We are a young warehouse-robot firm. Our first customers store long, light cartons in narrow aisles, where people now fetch them from steps. They need a driverless carrier with a lifting mast and fork. It follows the magnetic tape and floor tags already laid, backs up to a rack, takes one carton and carries it away. Staff work in the same aisles and want to see over it as it travels.

We need the first units at customers' sites this year, with changes likely after each. Production should cost under €15,000 a unit, with little money tied up in tools. Our subcontractors cast, mould, print, forge, machine, weld, cut and form metal and plastics, and automation dealers supply catalogue parts.

Cartons lie crosswise on pairs of rails. The bay under the lowest shelf is open to the floor.

| Need | Target or limit |
|---|---|
| Volume | 60 a year |
| Payload | 30 kg, one carton 780 x 160 x 262 mm |
| Carton's underside in the rack | 400 to 1,800 mm above the floor |
| Free space under each carton | 360 mm wide, 50 mm high |
| Bay under the lowest shelf | 600 mm wide, 300 mm high |
| Turning on the spot, loaded | within a 1,200 mm aisle |
| Height with the fork down | 1,500 mm at most |
| Mass, empty | 160 kg at most |
| Travel speed | 0.8 m/s or more |
| Loaded stop from full speed | within 0.6 m |
| Lowest to highest shelf | within 8 s |
| Supply and drive power | 24 V, 800 W |
| Work between charges | 4 h |
| Floor | dry concrete, 2% slope, 5 mm ledges |
| Safety | ISO 3691-4, people present |

The designer's answer:

**A tall reach from a low machine**

The fork must serve shelves at 1,800 mm, yet the machine may stand only 1,500 mm high on the move. A single mast loses at once: 1,400 mm of travel plus about 190 mm for the carriage's guide blocks needs 1,590 mm of rail. I use two stages: an inner mast that rises 825 mm, and a carriage that two chains pull up it by as much again. The fork then travels 1,650, from 350 to 2,000. Lowered, the mast's head is at 1,210, and the highest point is the aerial's tip at about 1,315.

The carton rides over a low deck, and that deck goes under the rack. The deck is 205 high and 510 wide, against a bay of 300 by 600. The load's centre so stays between the wheels and needs no counterweight.

Drive wheels at one end would be simpler, but with the axle 100 mm from the end of a 914 mm vehicle, the far bumper's corners sweep a circle of about 1,700. With the wheels near the middle, the furthest point is a front bumper corner, 502 ahead and 255 aside. That is a radius of 563 and a circle of 1,126. The carton's corners stay inside it.

**Six wheels on an uneven floor**

Two drive wheels and four castors on a rigid frame would leave the drive wheels hanging at a 5 mm ledge. Each drive unit therefore slides 10 mm up or down on two 16 mm rods in bronze bushes. Each of the four springs has a rate of 4.45 N/mm and is squeezed 24 mm, which gives 107 N. With the units' own 15.6 kg, the two wheels press down with about 580 N.

My mass budget is 130 kg, but adding up the pieces gives nearer 143, so I size with the heavier figure. Loaded, that is 173 kg. Slope and rolling take about 35 N each, and 0.5 m/s² takes 87 N: some 155 N. A 200 W servo of 0.64 N m on a 30:1 reducer gives 0.64 x 30 x 0.9 = 17 N m, or 380 N from both wheels. At 100 rpm a 180 mm wheel runs at 0.94 m/s. The reducer is rated for 60 N m against a 50 N m peak. Its output bearings carry 1.5 kN, so the wheel goes straight on its shaft.

The wheel brakes give 240 N, or 240 / 173 = 1.4 m/s² loaded; I count on 1.3. The stop takes 0.94² / (2 x 1.3) = 0.34 m, plus 0.12 m before the brakes close: 0.46 m. This needs a friction of 240 / 580 = 0.41 at the tyres, hence polyurethane.

**Lifting, and not dropping**

The mast's drive carries the inner mast once and the fork and load twice: (13 + 2 x 38.2) x 9.81 = 880 N. A winch with a 50 mm drum would need a 22 N m brake to hold that. On a 20 x 10 ball screw it is 880 x 0.01 / 2π = 1.4 N m, so a small 4 N m brake holds it nearly three times over. The brake sits on the screw itself, so it can hold the load even if the belt breaks.

A 200 W motor through the 20:60 belt would give about 1,030 N, only 17% over the load, which leaves little for the drag of guides and chains. The 400 W motor gives 2,000 N, and the three motors together use the 800 W allowed. The fork rises at 250 mm/s.

Each 06B chain carries 187 N and breaks at 8.9 kN. If one fails, the other holds the load, and a switch at each fixed anchor stops the lift when its chain goes slack.

The carton's centre lies 359 mm from the carriage rail's seat, so the payload tilts the carriage with 294 x 0.359 = 106 N m. Two size 20 blocks, 115 apart, take it as 920 N each, which is light work for blocks rated at over 17 kN. The first stage's two blocks travel with the ball nut, so the rail takes the moment and the screw only thrust. The nut floats 0.8 mm sideways under its block, so rail and screw don't fight. An acetal steady on the screw's free end runs in tracks in the uprights against whip.

The uprights are 25 x 50 aluminium bars. In steel the pair would weigh 11 kg more, and high up. The fixed mast is welded steel, and its rail seat is milled after welding, since welds pull.

**Sheet, bar and tube at sixty a year**

A €20,000 mould or die would add over €300 to each first-year unit and would freeze a shape that customers will change. So nothing of ours needs a mould or die of its own, only a few drilling and tapping jigs. The frame is laser-cut S235: a 6 mm base, 4 mm ribs and 8 mm shelves, welded into a box. Covers are 2 mm DC01 and the cabinet is 1.5 mm, bent and powder-coated. The fork's beam and tines and the mast's posts are sawn tube, and axle, round spacers and bearing housing are turned. Laser-cut edges that hands meet are broken 0.3 mm.

The tines are 50 x 25 x 2 tube. They span 300 mm of the 360 between the rails, and with their pads take 27 of the 50 mm under the carton. At half the payload each, 259 mm from the weld, they see about 17 N/mm², against a yield of 235.

Motors, reducers, rails, screw, brakes, scanners and castors come from catalogues.

**Seeing people and keeping fingers out**

A safety scanner looks out of each end. The front one stands on the tall box and scans at 410 mm, too high for someone lying down, so two safety sonars look through the nose at 85 mm. A switch strip crosses each end over the chassis's full 510 mm. One of 360, about as long as the nose is flat, would leave 75 bare at each side, so the holders reach out past the cut corners. A safety controller reads both wheel encoders, selects the scanners' fields and cuts the drives' torque. Full speed is allowed only forward and with the fork below 420 mm; otherwise the vehicle creeps at 0.3 m/s or less. The fork's beam passes the cabinet at 30 mm, and the deck is notched 30 mm clear of the carriage, so neither traps a finger.

**Power and leads**

The 25.6 V, 50 Ah pack lies under the deck's tail, where it holds the rear castors down. Drives, controller board and safety controller share an upright plate behind the cabinet door. A drag chain beside the mast feeds the fork and rolls at half the fork's speed. The wheel leads have free length for the suspension, and every lead bends at over three diameters.

**Building and reaching it**

The frame is welded and coated, then takes castors, drive units, battery and deck. The fixed mast comes down through the box's lid onto two dowels, and six M8 screws hold it. Belt and large pulley go in from below through a hatch, and come out the same way for service. The rest of the inner mast, carriage, chains and fork follow, then the wired plate, cabinet, shell and door. With its bumper, two side screws and leads off, the shell slides forward and bares the lift motor, belt tensioner and brake release.

**Check against the brief**

- Volume: pieces without a mould or die suit 60 a year; the subcontractors' capacity is to be confirmed.
- Payload and carton: met by calculation for 30 kg.
- Shelves from 400 to 1,800: met, with 350 to 2,000.
- Space under the carton: met, 300 wide and 27 high.
- Bay: met; 205 high, and 521 wide over the box's screws and charging socket. The tail reaches 110 mm past the carton's far side, so the buyer must still give the bay's depth.
- Aisle: met, 2 x √(502² + 255²) = 1,126 mm.
- Lowered height: met, about 1,315 mm.
- Mass: 143 kg against 160, without cables and the chains' runs; these must be added up, then the whole weighed.
- Speed: met, 0.94 m/s forward with the fork down.
- Stop: 0.46 m calculated; to be tested, also on dusty floor.
- Lift time: 1,400 / 250 = 5.6 s plus ramps; to be tested.
- Supply and power: met, 24 V and 2 x 200 + 400 = 800 W rated.
- Four hours: 80% of 1,280 Wh allows an average of 256 W; the real average draw has to be worked out, then tested.
- Floor: the suspension's 10 mm keeps the drive wheels down at the ledges. From rest, a 75 mm castor needs a push of 0.58 times its load to climb 5 mm; the tyres' grip must still be checked against that. Raised and loaded, I estimate that it tips at 7° sideways, against a slope of about 1°. Both are to be tested.
- ISO 3691-4: not met until the gaps named below are closed; then to be tested.
- Cost: not costed. Pieces without moulds or dies, and catalogue units, serve it; two safety scanners weigh on it. Quotes must settle the €15,000, and delivery times the first units this year.

One gap could hurt someone low on the floor: the low sonars cover only 620 mm of width. Before release, they must cover the carton's 780. Still to be worked out is where further transducers fit at the nose's cut corners, beside the castors, and whether floor and racks give them false echoes. The model still has the narrower sonar cover. Nor does anything watch the sides in a turn on the spot, as the scanners look out through windows 80 and 120 mm wide; side sensors must be added.

Two weak spots stay open. Travel backward or with the fork up is slow, and the buyer must say whether 0.3 m/s serves there. With a flat battery, the rear bumper and deck must come off before the wheel brakes can be released by hand; the release must be brought within reach from outside.

design.py (build123d, millimetres) builds the pieces and their assembly, and ends with product, the parts list, where each made piece names the folder of its shop programs. Its other words: bodies: what moves as one, the first standing still; joins: how the copies of a body hold; joints: a tree, each at 0 in the pose drawn; stops: copies that meet at the end of a range; couples: gears, screws, belts and cables; rolls: how it runs on the floor; springs: their two ends; cables: drawn only; order: each copy with the way it comes from, and how far; show: about six seconds of the product at work; along: threaded on before the wire is fixed; carries: the load of its use; yearly: how many are made in a year; spec: the ratings, loads, sizes and flows of such a product; drives: what moves each axis; tools: tool points with their payload. Part 1 of 5:

FILE: design.py
"""Tape-guided carton carrier with a two-stage lifting mast.

The origin lies on the floor between the drive wheels. The cabinet end (-x) is the front, so -y is the left side.
"""
import functools
import math

from build123d import *


LEFT, RIGHT = SIDES = (-1, 1)
X, Y, Z = Vector(1, 0, 0), Vector(0, 1, 0), Vector(0, 0, 1)
CUT = Mode.SUBTRACT
ON_BASE = (Align.CENTER, Align.CENTER, Align.MIN)


def both(points):
    """The points and their mirror images across the first axis."""
    return [(a, side * b) for side in SIDES for a, b in points]


def grid(along, across, at=(0, 0)):
    """The corners of a rectangle."""
    return [(at[0] + i * along / 2, at[1] + j * across / 2) for j in SIDES for i in SIDES]


def upright(at, pitch):
    """Two points, one above the other."""
    return [(at[0], at[1] + side * pitch / 2) for side in SIDES]


def ring(diameter, count=4, start=45, at=(0, 0)):
    """Points on a bolt circle."""
    turns = [math.radians(start + 360 * k / count) for k in range(count)]
    return [(at[0] + diameter / 2 * math.cos(a), at[1] + diameter / 2 * math.sin(a)) for a in turns]


# ---------------------------------------------------------------- screws: pitch, ISO 273 clearance hole, heads
PITCH = {3: 0.5, 4: 0.7, 5: 0.8, 6: 1, 8: 1.25}
CLEAR = {3: 3.4, 4: 4.5, 5: 5.5, 6: 6.6, 8: 9}
CAP_HEAD = {3: 5.5, 4: 7, 5: 8.5, 6: 10, 8: 13}
SOCKET = {3: 2.5, 4: 3, 5: 4, 6: 5, 8: 6}
COUNTERBORE = {5: (10, 5.5), 6: (11, 6.5)}
COUNTERSINK = 2.24  # ISO 10642 head, in screw diameters
LEAD_IN = 0.5
NUT = {4: (7, 3.2), 5: (8, 4.7), 8: (13, 6.8)}  # ISO 4032: across flats, height
NYLON_NUT_H = {4: 5, 5: 6.2, 8: 9.2}  # ISO 10511
CLINCH = {4: (5.4, 7.9, 2), 5: (6.4, 8.7, 2), 6: (8.7, 11, 4)}  # self-clinching nut: hole, body, height
RIVET_NUT = {4: (6, 8, 11), 5: (7, 9, 13)}  # countersunk rivet nut: hole, head, length
TIGHT, DOWEL_PLAY = 0.03, 0.2  # a pressed pin's seat is so much smaller; a dowel's other hole so much larger

# ---------------------------------------------------------------- chassis covers
NOSE, STEP, TAIL, HALF = -460, -95, 370, 255
GROUND_GAP, DECK_TOP, BOX_TOP = 20, 205, 360
NOSE_CUT, TAIL_CUT, CORNER_R = 70, 45, 25
SKIN, SEAM = 2, 0.5
EDGE_BREAK = 0.3  # on cut edges that a hand meets
HAND_SLOT, BOX_SLOT, DECK_SLOT = (88, 22), (-310, 78), (247, 174)
NOSE_SLOT, NOSE_SLOT_AT = (70, 22), (128, 85)
NOSE_EYE, NOSE_EYE_Z, EYE_DEPTH = 18, 127, 25  # an M18 sonar
SHELL_SCREW = (-118, 157)
CHARGE_AT, CHARGE_BODY = (-315, 190), (16, 46, 25)
ARCH_R, ARCH_Z, ARCH_TIP = 93, 100, 135
DECK_FLANGE, DECK_SCREW = (112, 248, 24), (180, 218)  # from y, to y, height; y, z
BUMPER_LENGTH, BUMPER_Z, BUMPER_HEIGHT, BUMPER_REACH, HOLDER_T = 2 * HALF, 30, 30, 42, 3
BUMPER_SCREW, BUMPER_LEAD, LEAD_HOLE, BUMPER_PLUG = (50, 66), (75, 45), 15, 20

# ---------------------------------------------------------------- welded frame
FRONT, REAR = NOSE + SKIN, TAIL - SKIN
BASE_Z, BASE_T, BASE_HALF = 30, 6, 110
BASE_TOP = BASE_Z + BASE_T
RIB_Y, RIB_T, RIB_CREST, RIB_GATE, RIB_STEP = 100, 4, (-125, 100), (-48, 82, 142), (145, 132)
SHELF_Z, SHELF_T, WING_HALF = 100, 8, 215
SHELF_TOP = SHELF_Z + SHELF_T
END_HALF, TAIL_WINDOW = 90, (120, 20)
WALL_T, WALL_FLANGE, WALL_PASS, WALL_PASS_D, WALL_PASS_BORE = 3, 40, (134, 170), 50, 44
LID_Z, LID_BAY, LID_PASSES = BOX_TOP - WALL_T, (-316, 150), [*both([(-346, 126)]), (-408, -104)]
BOX_POST, BOX_POST_AT = (25, 25, 2), (-370, 196)
CASTOR_X, CASTOR_Y, CASTOR_D, CASTOR_TRAIL = (-370, 295), 176, 75, 25
CASTOR_PLATE, CASTOR_HOLES, CASTOR_WIDTH, CASTOR_CROWN = (90, 70, 5), (72, 52), 28, 6
TAPE_X, TAPE_BODY, TAPE_EARS = (-410, 220), (26, 140, 20), 160
TAG_X, TAG_BODY, TAG_EARS = 135, (70, 70, 18), 90
BATTERY_X, BATTERY, BATTERY_PLAY, BATTERY_STOP = 284, (156, 420, 86), 1, (5, 180, 25)
STRAP_WIDTH, STRAP_FOOT, STRAP_SCREW_Y, FOAM_T, FOAM_SQUEEZE = 36, 240, 229, 8, 2.5
BATTERY_PAD, BATTERY_PAD_Y, BATTERY_Z = (80, 60), 110, SHELF_TOP + FOAM_T - FOAM_SQUEEZE
BATTERY_PLUG_Y, BATTERY_PLUG_Z = (190, 131), 20
# Safety laser scanner of the SICK nanoScan3 size: 103 x 107 x 80, with its plane 50.5 over its foot
SCANNER_BODY, SCANNER_HEIGHT, SCANNER_PLANE, SCANNER_HOOD = (103, 107, 38), 80, 50.5, (-8, 86)  # the hood's axis and diameter
SCANNER_EARS, SCANNER_WINDOW, SCANNER_EYE = 124, (80, 44), 48
SCANNER_HATCH, SCANNER_PLATE, SCANNER_PLATE_PITCH = (118, 146), (118, 184, 5), (90, 168)
LOW_SONAR, LOW_SONAR_FACE, LOW_SONAR_FOOT, LOW_SONAR_HOLES = (16, 20, 40), (13, 27), 42, (24, 36)  # x runs back from its face
SONAR_BOX, SONAR_BOX_AT, SONAR_BOX_PITCH = (62, 110, 28), (-212, 290), 80
FUSE_AT, FUSE_BODY, FUSE_EARS, FUSE_STUD = (145, 68), (34, 64, 32), 100, 18
ISOLATOR_AT, ISOLATOR_BODY, ISOLATOR_KNOB, ISOLATOR_EARS = (212, 290), (62, 62, 40), 32, 48
# Wiring ducts: width, depth, length
DUCT_T, DUCT_LIP, DUCT_SLOT, DUCT_PITCH = 2, 8, 12, 20
DECK_DUCT, DECK_DUCT_AT, LOOM_CLIP = (40, 44, 120), (-10, 168), (48, 80, 20)

# ---------------------------------------------------------------- wheel drives
WHEEL_D, WHEEL_WIDTH, WHEEL_FACE, CORE_D = 180, 45, 243, 130
AXLE_Z = WHEEL_D / 2
HUB_WASHER = (48, 4)
RIM_T, WEB_T, DISH, HUB_D, GLUE_GAP = 6, 6, 7, 40, 0.1
# 80 mm right-angle planetary reducer: 60 pilot, 4 x M6 on 70, 20 shaft with a DIN 6885 key
REDUCER_Y, REDUCER_D, REDUCER_PILOT, REDUCER_PCD, WHEEL_RATIO = 185, 80, 60, 70, 30
REDUCER_BEND, REDUCER_INPUT = 120, 72
SHAFT_D, SHAFT_SHOULDER, SHAFT_END, WHEEL_KEY = 20, 4, 40, (6, 28)
HUB_LENGTH = WHEEL_FACE - DISH - REDUCER_Y - SHAFT_SHOULDER
# 60 mm servo flange: 50 pilot, four holes on 70, 14 shaft with a 5 key
MOTOR_SIZE, MOTOR_PILOT, MOTOR_PCD, MOTOR_FLANGE, MOTOR_SHAFT, MOTOR_KEY = 60, 50, 70, 8, (14, 30), 5
WHEEL_MOTOR_LENGTH, LIFT_MOTOR_LENGTH = 125, 118
WHEEL_RELEASE, WHEEL_RELEASE_Z, RELEASE_SWITCH = (10, 45, 5), 42 - WHEEL_MOTOR_LENGTH, (16, 16, 24)
# Suspension
BOUNCE, ROD_D, ROD_X, ROD_Y, BUSH = 10, 16, 65, 178, (20, 25)
CARRIER_HALF, CARRIER_T, CARRIER_WEB, CARRIER_EAR = 82, 30, 8, 26
BRIDGE_T, BRIDGE_GAP, BRIDGE_WAIST, BRIDGE_BAR = 6, 5, (60, 150), 22
BRIDGE_Z = DECK_TOP - SKIN - BRIDGE_GAP - BRIDGE_T
RIB_TOP = BRIDGE_Z - 2
BUFFER_D, BUFFER_H, BUFFER_STUD = 25, 15, 10
CARRIER_LOW, CARRIER_TOP = BASE_TOP + BOUNCE - AXLE_Z, BRIDGE_Z - BOUNCE - BUFFER_H - AXLE_Z
SPRING_WIRE, SPRING_D, SPRING_COILS, SPRING_FREE = 2.5, 24, 9, 100
SPRING_FITTED = BRIDGE_Z - AXLE_Z - CARRIER_EAR

# ---------------------------------------------------------------- lift
MAST_X, FORK_Z = -190, 1510
FORK_LOW, FORK_HIGH = 350, 2000
LIFT_DOWN, LIFT_UP = (FORK_LOW - FORK_Z) / 2, (FORK_HIGH - FORK_Z) / 2
# Size 20 profile rail and block: M5 at 60 pitch, 30 high in all, block holes 32 x 36
RAIL_WIDTH, RAIL_HEIGHT, RAIL_PITCH, RAIL_GRIP, RAIL_LENGTH, SHOULDER = 20, 17.5, 60, 9, 1040, 2
BLOCK_WIDTH, BLOCK_HEIGHT, BLOCK_LENGTH, BLOCK_HOLES = 44, 30, 77.5, (32, 36)
RAIL_HOLES = [10 + k * RAIL_PITCH for k in range(18)]
# Inner mast, an open frame of two uprights and four cheeks: x from the screw's axis, z from the uprights' lower ends
UPRIGHT_T, UPRIGHT_WIDTH, UPRIGHT_GAP, UPRIGHT_LENGTH = 25, 50, 60, RAIL_LENGTH
UPRIGHT_FACE = UPRIGHT_GAP / 2 + UPRIGHT_T
RAIL_SEAT = UPRIGHT_FACE - SHOULDER
GUIDE_FACE = RAIL_SEAT + BLOCK_HEIGHT
HEAD_T, HEAD_Z, CHEEK_T, CHEEK_PITCH = 10, 1780, 6, 88
INNER_Z, CHEEK_FACE = HEAD_Z - UPRIGHT_LENGTH, UPRIGHT_WIDTH / 2 + CHEEK_T
HEAD_SCREWS = grid(CHEEK_PITCH, 34)
HEAD_CHEEK_Z, HEAD_CHEEK_SCREWS = (938, UPRIGHT_LENGTH), grid(CHEEK_PITCH, 76, (0, 985))
FOOT_CHEEK_Z, FOOT_CHEEK_SCREWS, CHEEK_DOWELS = (27, 102), grid(CHEEK_PITCH, 56, (0, 65)), grid(CHEEK_PITCH, 0, (0, 78))[:2]
MAST_BLOCKS, STEADY_D, STEADY_TRACK, STEADY_NOTCH = (44, 170), 68, (34, 4.5), (52, 18)
AXLE_AT, AXLE_D = (21, 1000), 15
CHAIN_Y, CHAIN_R, CHAIN_H, CHAIN_PITCH, CHAIN_LINKS = 60, 32, 8, 9.525, 115  # 06B
CHAIN_FRONT, CHAIN_REAR = AXLE_AT[0] - CHAIN_R, AXLE_AT[0] + CHAIN_R
SHEAVE_D, SHEAVE_WIDTH, SHEAVE_GROOVE = 70, 19, 14.5
KEEPER_GAP, KEEPER_WIDTH, KEEPER_DROP, KEEPER_PITCH = 3, 22, 15, 40
BEARING_D, BEARING_W, BEARING_RACE, BEARING_LIP = 35, 11, 21.4, 31  # 6202 and 7202
TURNING_SEAT = BEARING_D - 0.01  # K7, for an outer ring that turns; more would take up the bearing's play
CLIP_GROOVE, CLIP_T, END_WASHER = 37, 1.5, (21, 3)  # DIN 472 for a 35 bore
# The anchor takes a 06B inner link; its ears end 4.5 over the pin, 0.9 short of the first outer link's plates (ISO 606: 8.26 high)
ANCHOR_HEAD, ANCHOR_STUD, ANCHOR_SLOT, ANCHOR_PIN = (16, 20.5), 32, (8.7, 10.5), (3.3, 16)
NUT_Z, NUT_BLOCK_H, NUT_SCREWS = 47, 40, grid(44, 0, (0, 73))[:2]
NUT_D, NUT_LENGTH, NUT_FLANGE, NUT_PCD = 36, 45, (58, 44, 10), 47  # DIN 69051 nut, 20 x 10
NUT_BORE, SLIDE_T, SHOULDER_SCREW = 38, 1.5, (5, 12, 8)  # the nut floats 0.8 each way; ISO 7379: shoulder, its length, M4 thread
STOP_BAR = (20, 40, 40)
# Fixed mast: x from the screw's axis, z from the floor
FOOT_T, FOOT_X, FOOT_HALF, FOOT_PASS = 10, (-124, 58), 138, 100
FOOT_TOP = SHELF_TOP + FOOT_T
FOOT_BOLTS, FOOT_DOWELS, FOOT_CLIPS = both([(x, 122) for x in (-106, -31, 44)]), both([(6, 122)]), both([(-70, 126)])
POST, POST_X, POST_Y, POST_TOP = (50, 30, 2.5), -91, 65, HEAD_Z + LIFT_DOWN
POST_OUT, POST_REAR = POST_Y + POST[1] / 2, POST_X + POST[0] / 2
GUIDE_T, GUIDE_SPINE, GUIDE_TIE, GUIDE_TIES = 10, 34, 35, 6
GUIDE_SEAT_Z, GUIDE_SEAT_R = 30, 10  # the seat's lower end, over the foot
BRACE_T, BRACE_H, BRACE_GATE = 6, 222, (24, 38)
ARM = (35, 20, 67)
SLACK_BODY, SLACK_SCREWS, SLACK_ROLLER, SLACK_RISE = (42, 20, 24), (20, 29), 10, 44
BRAKE_D, BRAKE_H, BRAKE_PCD, BRAKE_PLATE, BRAKE_SPACER = 84, 32, 72, (96, 148, 12), (16, 22)
BRAKE_Z = FOOT_TOP + BRAKE_SPACER[1]
HOUSING_Z = BRAKE_Z + BRAKE_PLATE[2]
STOP_Z = HOUSING_Z + BUFFER_H - LIFT_DOWN
ARM_Z = STOP_Z + STOP_BAR[2] + LIFT_UP + BUFFER_H
LIMIT_D, LIMIT_GAP, LIMIT_RUN = 12, 2, 12  # a limit sensor sees the stop bar over the last of the stroke, which is run at creep speed
LIMIT_Z = (HOUSING_Z + BUFFER_H + LIMIT_RUN, ARM_Z - BUFFER_H - LIMIT_RUN)
TRAVEL_Z = LIMIT_Z[0] + 24  # the travel sensor sees the other stop bar while the fork is under 420
# Screw drive
SCREW_D, SCREW_LEAD, SCREW_TOP = 20, 10, 1096
JOURNAL_D, STUB_D, STUB_KEY, SCREW_FLATS = 15, 12, (4, 16), (17, 10)
HOUSING_D, HOUSING_SEAT, HOUSING_PILOT, HOUSING_PCD, CAP_T, CAP_NIP = 56, 3, 30, 45, 6, 0.2
THRUST_TOP = HOUSING_Z + HOUSING_SEAT + 2 * BEARING_W
HOUSING_H = THRUST_TOP - HOUSING_Z - CAP_NIP
LOCKNUT, THRUST_SPACER = (24, 21, 8.6), 7  # the nut's outside, face and height
BELT_PITCH, BELT_WIDTH, BELT_LINE, TEETH, BELT_CENTRES = 5, 15, 0.57, (20, 60), 164.4  # HTD 535-5M
PULLEY_Z, PULLEY_H = 81, 21
MOTOR_X = MAST_X - BELT_CENTRES
MOTOR_PLATE_X, MOTOR_PLATE_HALF, MOTOR_PLATE_T, MOTOR_SLOT, MOTOR_SLOT_Y = (-46, 34), 94, 10, 12, 80
TENSION_LUG, TENSION_X = (6, 30, 20), -418
BRAKE_POSTS, BRAKE_PLUG_Z = grid(76, 108), -8
RELEASE_Z, RELEASE_ROD, RELEASE_LENGTH, RELEASE_KNOB = -16, 8, 115, 20
RELEASE_SWING, RELEASE_GROOVE = 14, (10, 6.6)  # the brake is open at 10 to 12 degrees; the groove's floor stops the lever
YOKE, YOKE_PIN, YOKE_BOSS = (90, 96, 8), 4, (10, 53)  # inside, outside, height; the boss's diameter and reach
WELL_HALF, WELL_FRONT = 66, -392
GUARD_T, GUARD_X, GUARD_Z, GUARD_HALF, GUARD_FLANGE = 1.5, (-384, -132), 68, 62, 84
GUARD_MIDDLE, HATCH = sum(GUARD_X) / 2, (GUARD_X[1] - GUARD_X[0] + 6, 2 * GUARD_FLANGE + 6)
GUARD_SCREWS = grid(220, 152, (GUARD_MIDDLE, 0))
# Carriage and fork: x from the carriage's rear face, z from the fork's top
CARRIAGE_T, CARRIAGE_HALF, CARRIAGE_Z, CARRIAGE_BLOCKS = 12, 75, (-265, 140), (-135, -20)
CARRIAGE_X = MAST_X + GUIDE_FACE + CARRIAGE_T
DECK_NOTCH = 30  # round the lowered carriage, more than ISO 13854's 25 for a finger
LUG, LUG_Z, LUG_SCREWS = (40, 6, 20), -163, (-195, -181)
EDGE_SCREWS = (97, 125)
FORK_PLATE_T, FORK_PLATE_Z = 8, (-72, 88)
FORK_BOLTS, FORK_DOWELS = grid(112, 130, (0, 6)), grid(112, 0, (0, 40))[:2]
BEAM_TUBE, BEAM_HALF, BEAM_Z, BEAM_LEAD_Y, GROMMET_HOLE = (50, 30, 4), 155, -17, 96, 16
BEAM_SPACER, BEAM_SPACER_Y = (20, 20, 34), 50  # keeps the beam 30 clear of the cabinet
BEAM_X = FORK_PLATE_T + BEAM_SPACER[0]
TINE, TINE_Y, FORK_TIP, TINE_CAP_T, PAD_T = (50, 25, 2), 125, 470, 5, 2
TINE_ROOT, TINE_Z = BEAM_X + BEAM_TUBE[1], -PAD_T - TINE[1] / 2
TINE_LENGTH = FORK_TIP - TINE_CAP_T - TINE_ROOT
TINE_SCREW = (14, 6)  # holds the cap from below: off centre, back from the end
READER_PLATE, READER_AT, READER, READER_EARS = (140, 5, 35, 135), (-120, 92), (40, 65, 50), 44
DRAG_X, DRAG_R, DRAG_END, DRAG_Z = -83, 48, (26, 40, 32), (55, 1165)
DRAG_H, DRAG_SPACER = 15, 10  # the spacers hold the chain clear of the mast's brace
WIRE_AT, WIRE_END = (-120, -115), (7, 28, 10)  # the ferrule's diameter and length, and its M4 stud's
WIRE_BOX, WIRE_BOX_Y, WIRE_Z, CARTON_EYE_Z = (52, 70, 56), -132, 265, 115
CARTON, CARTON_X = (160, 780, 262), 222

# ---------------------------------------------------------------- cabinet: x from its front, z from its foot
CAB_HALF, CAB_DEPTH, CAB_HEIGHT, CAB_T, CAB_R = 185, 363, 860, 1.5, 25
CAB_SEAM, CAB_KNEE, CAB_LEAN = 166, 668, 23
CAB_FLANGE, PANEL_LIP = 26, 38
CAB_NOTCH = (185, CAB_HALF - CAB_FLANGE)  # 25 or more from all that moves: ISO 13854's gap for a finger
CAB_BOLTS = both([(x, 170) for x in (45, 190, 335)])
DOOR_HALF, DOOR_Z, DOOR_GAP, DOOR_SWING = 132, (85, 585), 1.5, 180
DOOR_SCREWS, DOOR_RIB = grid(190, 470, (0, 333)), (15, 2, 486)
HINGE_D, HINGE_H, HINGE_PIN, HINGE_Z = 8, 16, (4, 10), (190, 472)
HINGE_AT = (-HINGE_D / 2, DOOR_HALF - DOOR_GAP / 2)
HANDLE_Z, HANDLE_PITCH = 335, 80
STRIKE, MAGNET, MAGNET_Z = (46, 3, 300), (12, 3), (235, 435)
SONAR_D, SONAR_Y = 30, 118
ROCKER_AT, ROCKER_BODY = (115, 93), (30, 22, 22)
CONVERTER_SCREWS = grid(55, 110, (93, 369))
RADIO_SCREWS, SOUNDER_SCREWS, SADDLE_SCREWS = [(108, 707), (108, 792)], [(80, 595), (80, 700)], [(102, 66), (127, 66)]
# Control panel: u to the right, v up the slope from the knee; 22.3 holes for 22 mm buttons
BUTTON_HOLE, BUTTON_U, BUTTON_V, LEGEND_T = 22.3, 110, (47, 103, 157), 1
STOP_AT, RESET_AT = (-BUTTON_U, BUTTON_V[1]), (-BUTTON_U, BUTTON_V[0])
MODE_AT, GREEN_AT = (BUTTON_U, BUTTON_V[0]), [(BUTTON_U, v) for v in BUTTON_V[1:]]
BUTTONS = [STOP_AT, RESET_AT, MODE_AT, *GREEN_AT]
SCREEN_AT, SCREEN_BEZEL, SCREEN_BODY, SCREEN_SCREWS = (0, 75), (134, 90, 5), (118, 76, 32), grid(70, 0)[:2]
GAUGE_AT, GAUGE_BODY = (-104, 157), (32, 16, 20)
AERIAL_AT, AERIAL_LENGTH, STUB_AERIAL_AT, STUB_AERIAL_LENGTH = (150, 140), 150, (150, 150), 70

# ---------------------------------------------------------------- electrical plate: u to the right, v from the floor
PLATE_HALF, PLATE_V, PLATE_T = 155, (400, 1045), 2
PLATE_X = MAST_X + POST_X - POST[0] / 2 - PLATE_T
PLATE_SCREWS = [(side * POST_Y, v) for side in SIDES for v in (412, 610, 988)]
SIDE_DUCT, CROSS_DUCT, CROSS_DUCT_V = (30, 60, 480), (30, 60, 250), (580, 800, 960)
POWER_BRANCHES, SIDE_BRANCHES = (-100, -60, -20, 40, 80, 120), (CROSS_DUCT_V[0] - DUCT_PITCH, *CROSS_DUCT_V)
SIDE_DUCT_U, SIDE_DUCT_V = PLATE_HALF - SIDE_DUCT[0] / 2, 740  # they start above the power switch, and leave its terminals free
DRIVE_U, DRIVE_V, DRIVE_BODY, DRIVE_EARS = (83, -83, 0), 695, (76, 112, 38), 126
CONTACTOR_AT, CONTACTOR_BODY, CONTACTOR_EARS = (-100, 480), (44, 64, 62), 84
DIN_V, DIN_U, DIN_SCREWS, RELAY_U, TERMINAL_U, PRECHARGE_U, CONTROL_FUSE_U = 480, (-76, 122), (-40, 112), 80, 0, -50, -69
RELAY_BODY, TERMINAL_BODY, PRECHARGE_BODY, CONTROL_FUSE_BODY = (78, 90, 70), (76, 60, 58), (22.5, 70, 58), (12, 60, 50)
RESISTOR_AT, RESISTOR_EARS = (0, 1020), 184
BOARD, BOARD_V, STANDOFF_H = (220, 110, 1.6), 880, 10
BOARD_HOLES = [(u, v) for u in (-104, 0, 104) for v in (-49, 49)]
SOCKET_U, SOCKET_V = [side * (21 + 14 * k) for side in SIDES for k in range(6)[::side]], 46
SOCKET_ROWS = {-SOCKET_V: ["rear tape", "front tape", "right sonar", "rear scanner", "safety", "bus", "watchdog", "front scanner", "tag", "height", "lower limit", "left sonar"],
               SOCKET_V: [None, "fork", None, "upper limit", "screen", None, "mode", "start", "pause", "radio", "sounder", "supply"]}
SOCKETS = {name: (u, v) for v, row in SOCKET_ROWS.items() for u, name in zip(SOCKET_U, row) if name}


# ================================================================ features
def brick(x, y, z, mode=Mode.ADD):
    """A block between two limits on each axis."""
    with Locations([tuple(sum(pair) / 2 for pair in (x, y, z))]):
        Box(*(abs(b - a) for a, b in (x, y, z)), mode=mode)


def across(size, middle=0):
    return middle - size / 2, middle + size / 2


def pegs(d, points, way, length, mode=Mode.ADD):
    with Locations([Plane(p, z_dir=way) for p in points]):
        Cylinder(d / 2, length, align=ON_BASE, mode=mode)


def holes(d, points, way, depth):
    pegs(d, points, way, depth, CUT)


def tapped(m, points, way, depth):
    """Blind threads, with the tap drill three pitches deeper."""
    holes(m, points, way, depth)
    holes(m - PITCH[m], points, way, depth + 3 * PITCH[m])


def counterbored(m, points, way, depth):
    holes(CLEAR[m], points, way, depth)
    holes(COUNTERBORE[m][0], points, way, COUNTERBORE[m][1])


def countersunk(m, points, way, depth):
    head = COUNTERSINK * m / 2
    holes(CLEAR[m], points, way, depth)
    with Locations([Plane(p, z_dir=way) for p in points]):
        Cone(head, m / 2, head - m / 2, align=ON_BASE, mode=CUT)


def rivet_holes(m, points, way, depth):
    """Countersunk for rivet nuts."""
    hole, head, _ = RIVET_NUT[m]
    holes(hole, points, way, depth)
    with Locations([Plane(p, z_dir=way) for p in points]):
        Cone(head / 2, hole / 2, (head - hole) / 2, align=ON_BASE, mode=CUT)


def lead_in(d, points, way):
    """Chamfers the mouths of bores."""
    with Locations([Plane(p, z_dir=way) for p in points]):
        Cone(d / 2 + LEAD_IN, d / 2, LEAD_IN, align=ON_BASE, mode=CUT)


def break_edges(sheet, t, size, only=lambda edge: True):
    """Chamfers the outline and the cut-outs of a sheet on both faces. A size of 0 leaves it as it comes off the laser."""
    if not size:
        return
    normals = {}
    for face in sheet.faces():
        for edge in face.edges().filter_by(lambda e: e.length > 1.2 * t and not e.is_closed):
            normals.setdefault(edge, []).append(face.normal_at(edge @ 0.5))
    chamfer([edge for edge, (a, b) in normals.items() if a.dot(b) < 0.9 and only(edge)], size)


def at_x(x, points):
    return [(x, y, z) for y, z in points]


def at_y(y, points):
    return [(x, y, z) for x, z in points]


def at_z(z, points):
    return [(x, y, z) for x, y in points]


def outline(points, plane=Plane.XY, radius=0):
    with BuildSketch(plane) as sketch:
        Polygon(*points, align=None)
        if radius:
            fillet(sketch.vertices(), radius)
    return sketch.sketch


def mirrored(half):
    """A closed outline from its half on the + side of the first axis."""
    return [(a, -b) for a, b in half] + half[::-1]


def panes(size, points, plane=Plane.XY, radius=0):
    """Rectangles about the points, with round corners if a radius is given."""
    with BuildSketch(plane) as sketch:
        with Locations(points):
            RectangleRounded(*size[:2], radius) if radius else Rectangle(*size[:2])
    return sketch.sketch


def hexagon(across_flats, z=0):
    with BuildSketch(Plane.XY.offset(z)) as sketch:
        RegularPolygon(across_flats / 2, 6, major_radius=False)
    return sketch.sketch


def turned(profile, mode=Mode.ADD):
    """A body of revolution about z from (diameter, z) corners."""
    revolve(outline([(d / 2, z) for d, z in profile], Plane.XZ), Axis.Z, mode=mode)


def folded(path, t, r, plane=Plane.XY):
    """The section of a bent sheet that lies to the left of the path; r is the inside radius."""
    near = [Vector(p) for p in path]
    lefts = [Z.cross(b - a).normalized() for a, b in zip(near, near[1:])]
    corners = list(zip(near[1:], lefts, lefts[1:]))
    far = [near[0] + lefts[0] * t, *(p + (a + b) * t / (1 + a.dot(b)) for p, a, b in corners), near[-1] + lefts[-1] * t]
    inward = [a.cross(b).Z > 0 for _, a, b in corners]
    with BuildSketch(plane) as sketch:
        with BuildLine():
            FilletPolyline(near, radius=[r + t * left for left in inward])
            FilletPolyline(far, radius=[r + t * (not left) for left in inward])
            Line(near[0], far[0])
            Line(near[-1], far[-1])
        make_face()
    return sketch.sketch


def hollow_section(w, h, wall, plane=Plane.XY):
    """Welded steel tube: the outside corners have twice the wall as their radius."""
    with BuildSketch(plane) as sketch:
        RectangleRounded(w, h, 2 * wall)
        RectangleRounded(w - 2 * wall, h - 2 * wall, wall, mode=CUT)
    return sketch.sketch


def angle_section(leg, wall):
    return [(0, 0), (leg, 0), (leg, wall), (wall, wall), (wall, leg), (0, leg)]


def sleeve_profile(outside, bore, length, edge=0.3):
    return [(bore, 0), (outside - 2 * edge, 0), (outside, edge), (outside, length - edge), (outside - 2 * edge, length), (bore, length)]


def make_sleeve(outside, bore, length, edge=0.3):
    with BuildPart() as sleeve:
        turned(sleeve_profile(outside, bore, length, edge))
    return sleeve.part


# ================================================================ frame and covers
def nose_path():
    side = [(STEP, HALF), (NOSE + NOSE_CUT, HALF), (NOSE, HALF - NOSE_CUT)]
    return side + [(x, -y) for x, y in side[::-1]]


def tail_path(start):
    side = [(start, -HALF), (TAIL - TAIL_CUT, -HALF), (TAIL, TAIL_CUT - HALF)]
    return side + [(x, -y) for x, y in side[::-1]]


ROD_AT = grid(2 * ROD_X, 2 * ROD_Y)
TAPE_SCREWS = both([(x, TAPE_EARS / 2) for x in TAPE_X])
TAG_SCREWS = both([(TAG_X, TAG_EARS / 2)])
SCANNER_X = (FRONT + 1 + SCANNER_BODY[0] / 2, REAR - BASE_T - 2 - SCANNER_BODY[0] / 2)
SCANNER_SCREWS = [both([(x, SCANNER_EARS / 2)]) for x in SCANNER_X]
SCANNER_HATCH_AT = (REAR - BASE_T - 1 - SCANNER_HATCH[0] / 2, 0)
SCANNER_PLATE_SCREWS = grid(*SCANNER_PLATE_PITCH, SCANNER_HATCH_AT)
LOW_SONAR_X = FRONT + 2
CASTOR_BOLTS = [[p for side in SIDES for p in grid(*CASTOR_HOLES, (x, side * CASTOR_Y))] for x in CASTOR_X]
LID_BOLTS = [(NOSE + x, y) for x, y in CAB_BOLTS]
STRAP_SCREWS = both([(BATTERY_X, STRAP_SCREW_Y)])
BUMPER_SCREWS = [(side * BUMPER_SCREW[0], BUMPER_SCREW[1]) for side in SIDES]
WIRE_SCREWS = upright((WIRE_BOX_Y, WIRE_Z), 44)
SONAR_BOX_SCREWS = upright(SONAR_BOX_AT, SONAR_BOX_PITCH)
ISOLATOR_SCREWS = upright(ISOLATOR_AT, ISOLATOR_EARS)
MOTOR_PLATE_SCREWS = both([(MOTOR_X, MOTOR_SLOT_Y)])
BATTERY_ROOM = across(BATTERY[0] + 2 * BATTERY_PLAY, BATTERY_X)
TAIL_EYE = BASE_Z + SCANNER_PLANE + 2.5


def on_chassis(points):
    return [(MAST_X + x, y) for x, y in points]


def duct_screws(duct):
    """Along a duct from its middle."""
    length = duct[2]
    return [0] if length <= DUCT_PITCH else [side * (length / 2 - DUCT_PITCH) for side in SIDES]


RIB_FUSE_SCREWS = grid(FUSE_EARS, 0, FUSE_AT)[:2]
RIB_SONAR_SCREWS = [(LOW_SONAR_X + x, NOSE_SLOT_AT[1]) for x in LOW_SONAR_HOLES]
RIB_DUCT_SCREWS = [(DECK_DUCT_AT[0] + x, DECK_DUCT_AT[1]) for x in duct_screws(DECK_DUCT)]


def make_base_plate(edge=EDGE_BREAK):
    """The spine of the frame, with outriggers for the suspension rods and the rear walls. The belt's guard and the rear scanner come out through its hatches"""
    wall, ledge, reach = STEP - WALL_FLANGE, STEP + WALL_T, ROD_Y + ROD_D
    half = [(FRONT, BASE_HALF), (wall, BASE_HALF), (wall, HALF - SKIN), (ledge, HALF - SKIN), (ledge, reach),
            (CARRIER_HALF + 3, reach), (CARRIER_HALF + 3, BASE_HALF), (REAR, BASE_HALF)]
    with BuildPart() as plate:
        extrude(outline(mirrored(half), radius=4), BASE_T, dir=Z)
        extrude(panes((TAPE_BODY[0] + 6, TAPE_BODY[1] + 4), [(x, 0) for x in TAPE_X], radius=3), BASE_T, mode=CUT)
        extrude(panes((TAG_BODY[0] + 4, TAG_BODY[1] + 4), [(TAG_X, 0)], radius=3), BASE_T, mode=CUT)
        extrude(panes(HATCH, [(GUARD_MIDDLE, 0)], radius=5), BASE_T, mode=CUT)
        extrude(panes((170, 150), [(-10, 0)], radius=20), BASE_T, mode=CUT)
        extrude(panes(SCANNER_HATCH, [SCANNER_HATCH_AT], radius=5), BASE_T, mode=CUT)
        holes(CLEAR[6], at_z(0, ROD_AT), Z, BASE_T)
        holes(5, at_z(0, TAPE_SCREWS + TAG_SCREWS + SCANNER_PLATE_SCREWS), Z, BASE_T)
        break_edges(plate.part, BASE_T, edge)
    return plate.part


def make_scanner_plate():
    """Closes the base's rear hatch from below, and carries the rear scanner low enough to stand under the battery"""
    with BuildPart() as plate:
        extrude(panes(SCANNER_PLATE, [SCANNER_HATCH_AT], radius=5), SCANNER_PLATE[2])
        holes(CLEAR[5], at_z(0, SCANNER_PLATE_SCREWS), Z, SCANNER_PLATE[2])
        holes(5, at_z(0, SCANNER_SCREWS[1]), Z, SCANNER_PLATE[2])
    return plate.part


def make_rib():
    """A side member. The wheel's reducer passes through its gate. Its step stops the battery, and lies well under the wheel motor's leads at full droop"""
    start, end = FRONT + BASE_T, REAR - BASE_T
    profile = [(start, BASE_TOP), (RIB_GATE[0], BASE_TOP), (RIB_GATE[0], RIB_GATE[2]), (RIB_GATE[1], RIB_GATE[2]), (RIB_GATE[1], BASE_TOP),
               (end, BASE_TOP), (end, SHELF_Z), (BATTERY_ROOM[0], SHELF_Z), (BATTERY_ROOM[0], RIB_STEP[1]), RIB_STEP, (RIB_CREST[1], RIB_TOP), (RIB_CREST[0], RIB_TOP),
               (RIB_CREST[0], SHELF_Z), (start, SHELF_Z)]
    with BuildPart() as rib:
        extrude(outline(profile, Plane.XZ, 2), RIB_T / 2, both=True)
        extrude(panes((76, 34), [(x, 68) for x in (-370, -280, -175, 295)], Plane.XZ, 12), RIB_T, both=True, mode=CUT)
        holes(4, at_y(-RIB_T / 2, RIB_FUSE_SCREWS + RIB_DUCT_SCREWS + RIB_SONAR_SCREWS), Y, RIB_T)
    return rib.part


def make_front_shelf():
    """Carries the front castors, the lift motor and the mast; the belt runs in its well"""
    wing = across(CASTOR_PLATE[0] + 14, CASTOR_X[0])
    pad = MAST_X + FOOT_X[1]
    half = [(FRONT, BASE_HALF), (wing[0], BASE_HALF), (wing[0], WING_HALF), (wing[1], WING_HALF), (wing[1], FOOT_HALF), (pad, FOOT_HALF),
            (pad, WELL_HALF), (WELL_FRONT, WELL_HALF)]
    with BuildPart() as shelf:
        extrude(outline(mirrored(half), radius=5), SHELF_T, dir=Z)
        holes(8, at_z(0, CASTOR_BOLTS[0] + on_chassis(FOOT_BOLTS) + MOTOR_PLATE_SCREWS), Z, SHELF_T)
        holes(8 - TIGHT, at_z(0, on_chassis(FOOT_DOWELS)), Z, SHELF_T)
        holes(4, at_z(0, GUARD_SCREWS), Z, SHELF_T)
    return shelf.part


def make_rear_shelf():
    """Carries the rear castors and the battery, which holds the tail down; the rear scanner's hood stands in its notch"""
    wing, strap = across(CASTOR_PLATE[0] + 14, CASTOR_X[1]), across(STRAP_WIDTH + 4, BATTERY_X)
    notch = (SCANNER_X[1] - SCANNER_HOOD[0] - SCANNER_HOOD[1] / 2 - 5, SCANNER_BODY[1] / 2 + 2)
    half = [(wing[0], WING_HALF), (strap[0], STRAP_FOOT), (strap[1], STRAP_FOOT), (wing[1], WING_HALF), (wing[1], BASE_HALF), (REAR, BASE_HALF), (REAR, notch[1]), notch]
    with BuildPart() as shelf:
        extrude(outline(mirrored(half), radius=5), SHELF_T, dir=Z)
        holes(8, at_z(0, CASTOR_BOLTS[1]), Z, SHELF_T)
        holes(5, at_z(0, STRAP_SCREWS), Z, SHELF_T)
    return shelf.part


def make_battery_stop():
    """Flat bar behind the pack; it also bridges the shelf's notch"""
    with BuildPart() as stop:
        brick((0, BATTERY_STOP[0]), across(BATTERY_STOP[1]), (0, BATTERY_STOP[2]))
    return stop.part


def make_tension_lug():
    """A screw through it draws the motor plate forward and tensions the belt"""
    with BuildPart() as lug:
        brick((0, TENSION_LUG[0]), across(TENSION_LUG[1]), (0, TENSION_LUG[2]))
        holes(CLEAR[5], [(0, 0, MOTOR_PLATE_T / 2)], X, TENSION_LUG[0])
    return lug.part


def make_end_plate():
    """Closes the frame between base and shelf and takes the bumper's screws; notched for the bumper's plug and the rear scanner's view.
    Its outer seams are dressed flush, as the covers lie on it"""
    with BuildPart() as plate:
        brick(across(BASE_T), across(2 * END_HALF), (BASE_TOP, SHELF_Z))
        brick(across(BASE_T), across(TAIL_WINDOW[0]), (TAIL_EYE - TAIL_WINDOW[1] / 2, SHELF_Z), CUT)
        brick(across(BASE_T), across(LEAD_HOLE, BUMPER_LEAD[0]), (BASE_TOP, BUMPER_LEAD[1] + LEAD_HOLE / 2), CUT)
        holes(5, at_x(-BASE_T / 2, BUMPER_SCREWS), X, BASE_T)
    return plate.part


def make_rear_wall(side, edge):
    """Half the back of the tall box, with a flange for the shell's screw"""
    flank = HALF - SKIN
    path = [(0, side * (RIB_Y + RIB_T)), (0, side * flank), (-WALL_FLANGE, side * flank)][::side]
    with BuildPart() as wall:
        extrude(folded(path, WALL_T, WALL_T, Plane.XY.offset(BASE_TOP)), LID_Z - BASE_TOP, dir=Z)
        holes(WALL_PASS_D, [(0, side * WALL_PASS[0], WALL_PASS[1])], -X, WALL_T)
        holes(CLINCH[5][0], [(0, side * DECK_SCREW[0], DECK_SCREW[1])], -X, WALL_T)
        holes(CLINCH[6][0], [(SHELL_SCREW[0] - STEP, side * flank, SHELL_SCREW[1])], -side * Y, WALL_T)
        if side == LEFT:
            holes(CLEAR[4], at_x(0, WIRE_SCREWS + SONAR_BOX_SCREWS), -X, WALL_T)
        else:
            holes(ISOLATOR_KNOB + 1, at_x(0, [ISOLATOR_AT]), -X, WALL_T)
            holes(CLEAR[4], at_x(0, ISOLATOR_SCREWS), -X, WALL_T)
        break_edges(wall.part, WALL_T, edge)
    return wall.part


def make_left_wall(edge=EDGE_BREAK):
    return make_rear_wall(LEFT, edge)


def make_right_wall(edge=EDGE_BREAK):
    return make_rear_wall(RIGHT, edge)


def make_box_post():
    """Props the lid over a front castor"""
    with BuildPart() as post:
        extrude(hollow_section(*BOX_POST), LID_Z - SHELF_TOP)
        holes(4, [(-BOX_POST[0] / 2, 0, 30)], X, BOX_POST[2])  # vents the tube while it is welded
    return post.part


def make_box_lid(edge=EDGE_BREAK):
    with BuildPart() as lid:
        with BuildSketch() as plan:
            Polygon(*nose_path(), align=None)
            fillet(plan.vertices().filter_by(lambda v: v.X < STEP - 1), CORNER_R)
        extrude(amount=WALL_T, dir=Z)
        extrude(panes((-2 * LID_BAY[0], 2 * LID_BAY[1]), [(0, 0)], radius=8), WALL_T, mode=CUT)  # for the mast
        holes(WALL_PASS_D, at_z(0, LID_PASSES), Z, WALL_T)
        holes(CLEAR[6], at_z(0, LID_BOLTS), Z, WALL_T)
        holes(CLINCH[5][0], at_z(0, SCANNER_SCREWS[0]), Z, WALL_T)
        break_edges(lid.part, WALL_T, edge)
    return lid.part


def make_front_shell(edge=EDGE_BREAK):
    """Slides off forward by its hand slots, which bares the lift's motor, the belt's tension screw and the brake release."""
    with BuildPart() as shell:
        extrude(folded(nose_path(), SKIN, CORNER_R - SKIN, Plane.XY.offset(GROUND_GAP)), LID_Z - SEAM - GROUND_GAP, dir=Z)
        extrude(panes(HAND_SLOT, [BOX_SLOT], Plane.XZ, 3), HALF, both=True, mode=CUT)
        extrude(panes((CHARGE_BODY[0] + 0.4, CHARGE_BODY[1] + 0.4), [CHARGE_AT], Plane.XZ), HALF, mode=CUT)
        extrude(panes(NOSE_SLOT, [(side * NOSE_SLOT_AT[0], NOSE_SLOT_AT[1]) for side in SIDES], Plane.YZ.offset(NOSE), 3), SKIN, mode=CUT)
        holes(NOSE_EYE + 0.4, [(NOSE, 0, NOSE_EYE_Z)], X, SKIN)
        holes(CLEAR[5], at_x(NOSE, BUMPER_SCREWS), X, SKIN)
        holes(LEAD_HOLE, [(NOSE, -BUMPER_LEAD[0], BUMPER_LEAD[1])], X, SKIN)
        holes(8, at_y(-HALF, [SHELL_SCREW]), Y, 2 * HALF)
        break_edges(shell.part, SKIN, edge)
    return shell.part


def make_deck_skirt(edge=EDGE_BREAK):
    with BuildPart() as skirt:
        extrude(folded(tail_path(STEP + SEAM), SKIN, CORNER_R - SKIN, Plane.XY.offset(GROUND_GAP)), DECK_TOP - SKIN - GROUND_GAP, dir=Z)
        holes(2 * ARCH_R, [(0, -HALF, ARCH_Z)], Y, 2 * HALF)
        brick((STEP, ARCH_R), across(2 * HALF), (0, ARCH_Z), CUT)
        brick((STEP, 0), across(2 * HALF), (0, ARCH_TIP), CUT)
        extrude(panes(HAND_SLOT, [DECK_SLOT], Plane.XZ, 3), HALF, both=True, mode=CUT)
        extrude(panes(TAIL_WINDOW, [(0, TAIL_EYE)], Plane.YZ.offset(REAR), 2), SKIN, mode=CUT)
        holes(CLEAR[5], at_x(REAR, BUMPER_SCREWS), X, SKIN)
        holes(LEAD_HOLE, at_x(REAR, [BUMPER_LEAD]), X, SKIN)
        break_edges(skirt.part, SKIN, edge)
    return skirt.part


def make_deck_top(edge=EDGE_BREAK):
    """Welded onto the skirt; its two ears are screwed to the back of the tall box. The deck slides off rearward, which bares the battery."""
    start = STEP + 2 * SKIN
    ear = [(STEP, DECK_FLANGE[2]), (STEP, 0), (start + 10, 0)]
    with BuildPart() as top:
        with BuildSketch() as plan:
            Polygon(*tail_path(start + 1), align=None)
            fillet(plan.vertices().filter_by(lambda v: v.X > 0), CORNER_R)
        extrude(amount=SKIN, dir=Z)
        extrude(panes((2 * DECK_NOTCH, 2 * (CARRIAGE_HALF + DECK_NOTCH)), [(CARRIAGE_X, 0)], radius=10), SKIN, mode=CUT)
        for side in SIDES:
            extrude(folded(ear, SKIN, SKIN, Plane.XZ.offset(-side * DECK_FLANGE[0])), DECK_FLANGE[1] - DECK_FLANGE[0], dir=side * Y)
            holes(CLEAR[5], [(STEP, side * DECK_SCREW[0], DECK_SCREW[1] - DECK_TOP + SKIN)], X, SKIN)
        break_edges(top.part, SKIN, edge)
    return top.part


def holder_section():
    """Out from the wall, and up: a back with two lipped jaws that take the switch strip's foot."""
    h, t = BUMPER_HEIGHT, HOLDER_T
    return [(0, 0), (14, 0), (14, 5), (12, 5), (12, 2), (t, 2), (t, h - 2), (12, h - 2), (12, h - 5), (14, h - 5), (14, h), (t, h), (t, h + 12), (0, h + 12)]


def make_bumper_holder():
    with BuildPart() as holder:
        extrude(outline(holder_section(), Plane.XZ), BUMPER_LENGTH / 2, both=True)
        holes(CLEAR[5], [(0, y, z - BUMPER_Z) for y, z in BUMPER_SCREWS], X, HOLDER_T)
        holes(LEAD_HOLE, [(0, BUMPER_LEAD[0], BUMPER_LEAD[1] - BUMPER_Z)], X, HOLDER_T)
    return holder.part


STRAP_HEIGHT = BATTERY_Z + BATTERY[2] - SHELF_TOP


def make_battery_strap():
    """A hat section over the pack"""
    y, top = BATTERY[1] / 2 + 2, STRAP_HEIGHT
    path = [(-STRAP_FOOT, 0), (-y, 0), (-y, top), (y, top), (y, 0), (STRAP_FOOT, 0)]
    with BuildPart() as strap:
        extrude(folded(path, SKIN, SKIN, Plane.YZ), STRAP_WIDTH / 2, both=True)
        holes(CLEAR[5], [(0, side * STRAP_SCREW_Y, 0) for side in SIDES], Z, SKIN)
    return strap.part


def make_battery_pad():
    """Foam under the pack, 40 kPa as squeezed: it keeps a pack tight in the strap that is a millimetre off its height"""
    with BuildPart() as pad:
        extrude(panes(BATTERY_PAD, [(0, 0)], radius=4), FOAM_T)
    return pad.part


# ================================================================ wheel drives
def carrier_outline():
    half = [(CARRIER_HALF, CARRIER_LOW), (CARRIER_HALF, CARRIER_EAR), (48, CARRIER_EAR), (20, CARRIER_TOP)]
    return half + [(-x, y) for x, y in half[::-1]]


CARRIER_ROD_Z = ROD_Y - REDUCER_Y
CARRIER_RODS = [(side * ROD_X, CARRIER_ROD_Z) for side in SIDES]


def make_wheel_carrier():
    """Holds the reducer and slides on two rods; z = 0 is the reducer's face, y is up"""
    inside = CARRIER_WEB - CARRIER_T
    with BuildPart() as carrier:
        with BuildSketch(Plane.XY.offset(inside)) as face:
            Polygon(*carrier_outline(), align=None)
            fillet(face.vertices().filter_by(lambda v: v.Y > 0 and abs(v.X) < CARRIER_HALF - 1), 9)
        extrude(amount=CARRIER_T, dir=Z)
        holes(REDUCER_D + 1, [(0, 0, 0)], -Z, -inside)
        holes(REDUCER_PILOT, [(0, 0, 0)], Z, CARRIER_WEB)
        holes(CLEAR[6], at_z(0, ring(REDUCER_PCD)), Z, CARRIER_WEB)
        lead_in(REDUCER_PILOT, [(0, 0, 0)], Z)
        holes(BUSH[0], at_y(CARRIER_LOW, CARRIER_RODS), Y, CARRIER_EAR - CARRIER_LOW)
        lead_in(BUSH[0], at_y(CARRIER_LOW, CARRIER_RODS), Y)
        lead_in(BUSH[0], at_y(CARRIER_EAR, CARRIER_RODS), -Y)
        tapped(8, [(0, CARRIER_TOP, CARRIER_ROD_Z)], -Y, BUFFER_STUD + 3)
    return carrier.part

ROD_LENGTH, ROD_THREAD = BRIDGE_Z - BASE_TOP, 16


def make_guide_rod():
    """Ground shafting, as a pillar between base and bridge"""
    with BuildPart() as rod:
        turned(sleeve_profile(ROD_D, 0, ROD_LENGTH, 0.5))
        tapped(6, [(0, 0, 0)], Z, ROD_THREAD)
        tapped(6, [(0, 0, ROD_LENGTH)], -Z, ROD_THREAD)
    return rod.part


def make_wheel_spring():
    """Presses with 107 N: the tyre grips under the brake's full torque, and the rear castors stay down in a stop"""
    with BuildPart() as spring:
        pegs(SPRING_D, [(0, 0, 0)], Z, SPRING_FITTED)
        holes(SPRING_D - 2 * SPRING_WIRE, [(0, 0, 0)], Z, SPRING_FITTED)
    return spring.part


def make_spring_bridge():
    """Ties the four rods and seats the springs; its holes let the rods find their bushes, and its waist keeps it behind the deck's notch"""
    side = [BRIDGE_WAIST, (CARRIER_HALF, BRIDGE_WAIST[1]), (CARRIER_HALF, ROD_Y + 15)]
    with BuildPart() as bridge:
        extrude(outline(mirrored(side + [(-x, y) for x, y in side[::-1]]), radius=8), BRIDGE_T, dir=Z)
        extrude(panes((2 * (BRIDGE_WAIST[0] - BRIDGE_BAR), 140), both([(0, 82)]), radius=15), BRIDGE_T, mode=CUT)
        holes(CLEAR[6], at_z(0, ROD_AT), Z, BRIDGE_T)
    return bridge.part


RIM_Z = (HUB_LENGTH + DISH - WHEEL_WIDTH, HUB_LENGTH + DISH)
KEYWAY_TO = SHAFT_D / 2 + 2.8  # DIN 6885


def make_wheel_core():
    """z = 0 bears on the shaft's shoulder; the tyre is bonded to the rim."""
    inner, web = CORE_D - 2 * RIM_T, HUB_LENGTH - WEB_T
    with BuildPart() as core:
        turned([(SHAFT_D + 1, 0), (HUB_D - 1, 0), (HUB_D, 0.5), (HUB_D, web), (inner, web), (inner, RIM_Z[0]), (CORE_D - 2, RIM_Z[0]), (CORE_D, RIM_Z[0] + 1),
                (CORE_D, RIM_Z[1] - 1), (CORE_D - 2, RIM_Z[1]), (inner, RIM_Z[1]), (inner, HUB_LENGTH), (SHAFT_D, HUB_LENGTH), (SHAFT_D, 0.5)])
        brick((0, KEYWAY_TO), across(WHEEL_KEY[0]), (0, HUB_LENGTH), CUT)
    return core.part


def make_hub_washer():
    return make_sleeve(HUB_WASHER[0], CLEAR[6], HUB_WASHER[1], 0.8)


# ================================================================ fixed mast and screw drive
MOTOR_AT = (-BELT_CENTRES, 0)
BUFFER_AT = both([(CHAIN_FRONT, CHAIN_Y)])
HOUSING_SCREWS, CAP_SCREWS, BRAKE_SCREWS = ring(HOUSING_PCD), ring(HOUSING_PCD, start=0), ring(BRAKE_PCD, 3, 0)
BLOCK_PLAY = 0.05
RAIL_SCREWS = [(0, z) for z in RAIL_HOLES]


def block_screws(heights):
    return [p for z in heights for p in grid(*BLOCK_HOLES, (0, z))]


def make_mast_foot():
    """Carries the posts and the screw unit, whose pulley passes through it"""
    with BuildPart() as foot:
        extrude(panes((FOOT_X[1] - FOOT_X[0], 2 * FOOT_HALF), [(sum(FOOT_X) / 2, 0)], radius=8), FOOT_T)
        holes(FOOT_PASS, [(0, 0, 0)], Z, FOOT_T)
        holes(CLEAR[8], at_z(0, FOOT_BOLTS), Z, FOOT_T)
        holes(8 + DOWEL_PLAY, at_z(0, FOOT_DOWELS), Z, FOOT_T)
        holes(6, at_z(0, BRAKE_POSTS), Z, FOOT_T)
        holes(4, at_z(0, FOOT_CLIPS), Z, FOOT_T)
    return foot.part


TENSION_THREAD = 14


def make_motor_plate():
    """Slides on the shelf in front of the mast to tension the belt; the origin lies on the motor's axis"""
    with BuildPart() as plate:
        extrude(panes((MOTOR_PLATE_X[1] - MOTOR_PLATE_X[0], 2 * MOTOR_PLATE_HALF), [(sum(MOTOR_PLATE_X) / 2, 0)], radius=8), MOTOR_PLATE_T)
        with BuildSketch():
            with Locations(both([(0, MOTOR_SLOT_Y)])):
                SlotCenterToCenter(MOTOR_SLOT, CLEAR[8])
        extrude(amount=MOTOR_PLATE_T, mode=CUT)
        holes(MOTOR_PILOT, [(0, 0, 0)], Z, MOTOR_PLATE_T)
        lead_in(MOTOR_PILOT, [(0, 0, MOTOR_PLATE_T)], -Z)
        holes(5, at_z(0, ring(MOTOR_PCD)), Z, MOTOR_PLATE_T)
        tapped(5, [(MOTOR_PLATE_X[0], 0, MOTOR_PLATE_T / 2)], X, TENSION_THREAD)
    return plate.part


DRAG_FIXED_X = CARRIAGE_X + DRAG_X - 2 * DRAG_R - MAST_X
DRAG_SCREWS = (-12, 12)
POST_FRONT_NUTS = [(-POST[0] / 2, 0, v - FOOT_TOP) for u, v in PLATE_SCREWS if u > 0]
POST_SIDE_NUTS = [(DRAG_FIXED_X - POST_X, POST[1] / 2, DRAG_Z[1] + v - FOOT_TOP) for v in DRAG_SCREWS]


def make_mast_post():
    """Both posts are drilled alike: for the electrical plate in front, for the drag chain at the side"""
    with BuildPart() as post:
        extrude(hollow_section(*POST), POST_TOP - FOOT_TOP)
        rivet_holes(5, POST_FRONT_NUTS, X, POST[2])
        rivet_holes(4, POST_SIDE_NUTS, -Y, POST[2])
    return post.part


def make_mast_brace():
    """A gusset on a post's outer side, with a gate for the brake's lever or lead; the left one holds the lower limit sensor, the right one the travel sensor"""
    start, knee = POST_X - 12, POST_REAR + 8
    with BuildPart() as brace:
        extrude(outline([(start, 0), (FOOT_X[1] - 8, 0), (FOOT_X[1] - 8, 30), (knee, BRACE_H), (start, BRACE_H)], Plane.XZ, 2), BRACE_T / 2, both=True)
        extrude(panes((BRACE_GATE[0], 2 * BRACE_GATE[1]), [(0, 0)], Plane.XZ, 6), BRACE_T, both=True, mode=CUT)
        holes(LIMIT_D + 0.5, [(CHAIN_FRONT, -BRACE_T / 2, z - FOOT_TOP) for z in (LIMIT_Z[0], TRAVEL_Z)], Y, BRACE_T)
    return brace.part


def make_limit_tab():
    """Welded to the left post for the upper limit sensor"""
    with BuildPart() as tab:
        extrude(panes((110, 30), [(-40, 0)], Plane.XZ, 4), BRACE_T / 2, both=True)
        holes(LIMIT_D + 0.5, [(0, -BRACE_T / 2, 0)], Y, BRACE_T)
    return tab.part


GUIDE_HEIGHT, GUIDE_HALF = POST_TOP - FOOT_TOP, POST_Y - POST[1] / 2
FIXED_RAIL_Z = POST_TOP - RAIL_LENGTH
GUIDE_SEAT = (-RAIL_WIDTH / 2, RAIL_WIDTH / 2 + 2)


def make_guide_plate():
    """A spine for the first stage's rail, tied to both posts all the way up. The seat, x = 0, is milled square to the foot after welding,
    and the rail is set against its left shoulder. The seat stops short of the foot, which leaves the cutter's holder room"""
    back, pitch = SHOULDER - GUIDE_T, (GUIDE_HEIGHT - GUIDE_TIE) / (GUIDE_TIES - 1)
    bays = [(side * GUIDE_HALF, GUIDE_TIE / 2 + (k + 0.5) * pitch) for side in SIDES for k in range(GUIDE_TIES - 1)]
    with BuildPart() as plate:
        brick((back, SHOULDER), across(2 * GUIDE_HALF), (0, GUIDE_HEIGHT))
        extrude(panes((2 * GUIDE_HALF - GUIDE_SPINE, pitch - GUIDE_TIE), bays, Plane.YZ, 12), GUIDE_T, both=True, mode=CUT)
        extrude(panes((GUIDE_SEAT[1] - GUIDE_SEAT[0], 2 * (GUIDE_HEIGHT - GUIDE_SEAT_Z)), [(sum(GUIDE_SEAT) / 2, GUIDE_HEIGHT)], Plane.YZ, GUIDE_SEAT_R), SHOULDER, mode=CUT)
        holes(5, [(0, 0, FIXED_RAIL_Z - FOOT_TOP + z) for z in RAIL_HOLES], -X, GUIDE_T)
    return plate.part


ARM_HOLE = CHAIN_FRONT - POST_REAR


def make_anchor_arm():
    """One thread takes the chain's anchor from above and a buffer from below; the slack-chain switch stands on it"""
    with BuildPart() as arm:
        brick((0, ARM[2]), across(ARM[1]), (0, ARM[0]))
        holes(8, [(ARM_HOLE, 0, 0)], Z, ARM[0])
        tapped(4, [(x, 0, ARM[0]) for x in SLACK_SCREWS], -Z, 8)
    return arm.part


HOUSING_SPIGOT, HOUSING_BORE, SPIGOT_BORE = 3, 30, 24
PILOT_FIT = HOUSING_PILOT - 0.04


def make_bearing_housing():
    """Seats the pair of angular-contact bearings, back to back; it rises between the lowered uprights"""
    low, relief = -HOUSING_SPIGOT, HOUSING_SEAT - 1
    with BuildPart() as housing:
        turned([(SPIGOT_BORE, low), (PILOT_FIT - 1, low), (PILOT_FIT, low + 0.5), (PILOT_FIT, 0), (HOUSING_D, 0), (HOUSING_D, HOUSING_H), (BEARING_D + 1, HOUSING_H),
                (BEARING_D, HOUSING_H - 0.5), (BEARING_D, HOUSING_SEAT), (HOUSING_BORE, HOUSING_SEAT), (HOUSING_BORE, relief), (SPIGOT_BORE, relief)])
        tapped(5, at_z(0, HOUSING_SCREWS), Z, 12)
        tapped(4, at_z(HOUSING_H, CAP_SCREWS), -Z, 9)
    return housing.part


def make_thrust_spacer():
    """Brings the locknut out of the housing, where a hook spanner takes it"""
    return make_sleeve(LOCKNUT[1], JOURNAL_D + 0.1, THRUST_SPACER)


def make_bearing_cap():
    """Clamps the outer rings, which stand a little proud of the housing"""
    with BuildPart() as cap:
        turned([(HOUSING_BORE, 0), (HOUSING_D, 0), (HOUSING_D, CAP_T - 0.5), (HOUSING_D - 1, CAP_T), (SCREW_D + 1, CAP_T), (SCREW_D + 1, 2), (HOUSING_BORE, 2)])
        countersunk(4, at_z(CAP_T, CAP_SCREWS), -Z, CAP_T)
    return cap.part


def make_brake_spacer():
    return make_sleeve(BRAKE_SPACER[0], CLEAR[6], BRAKE_SPACER[1])
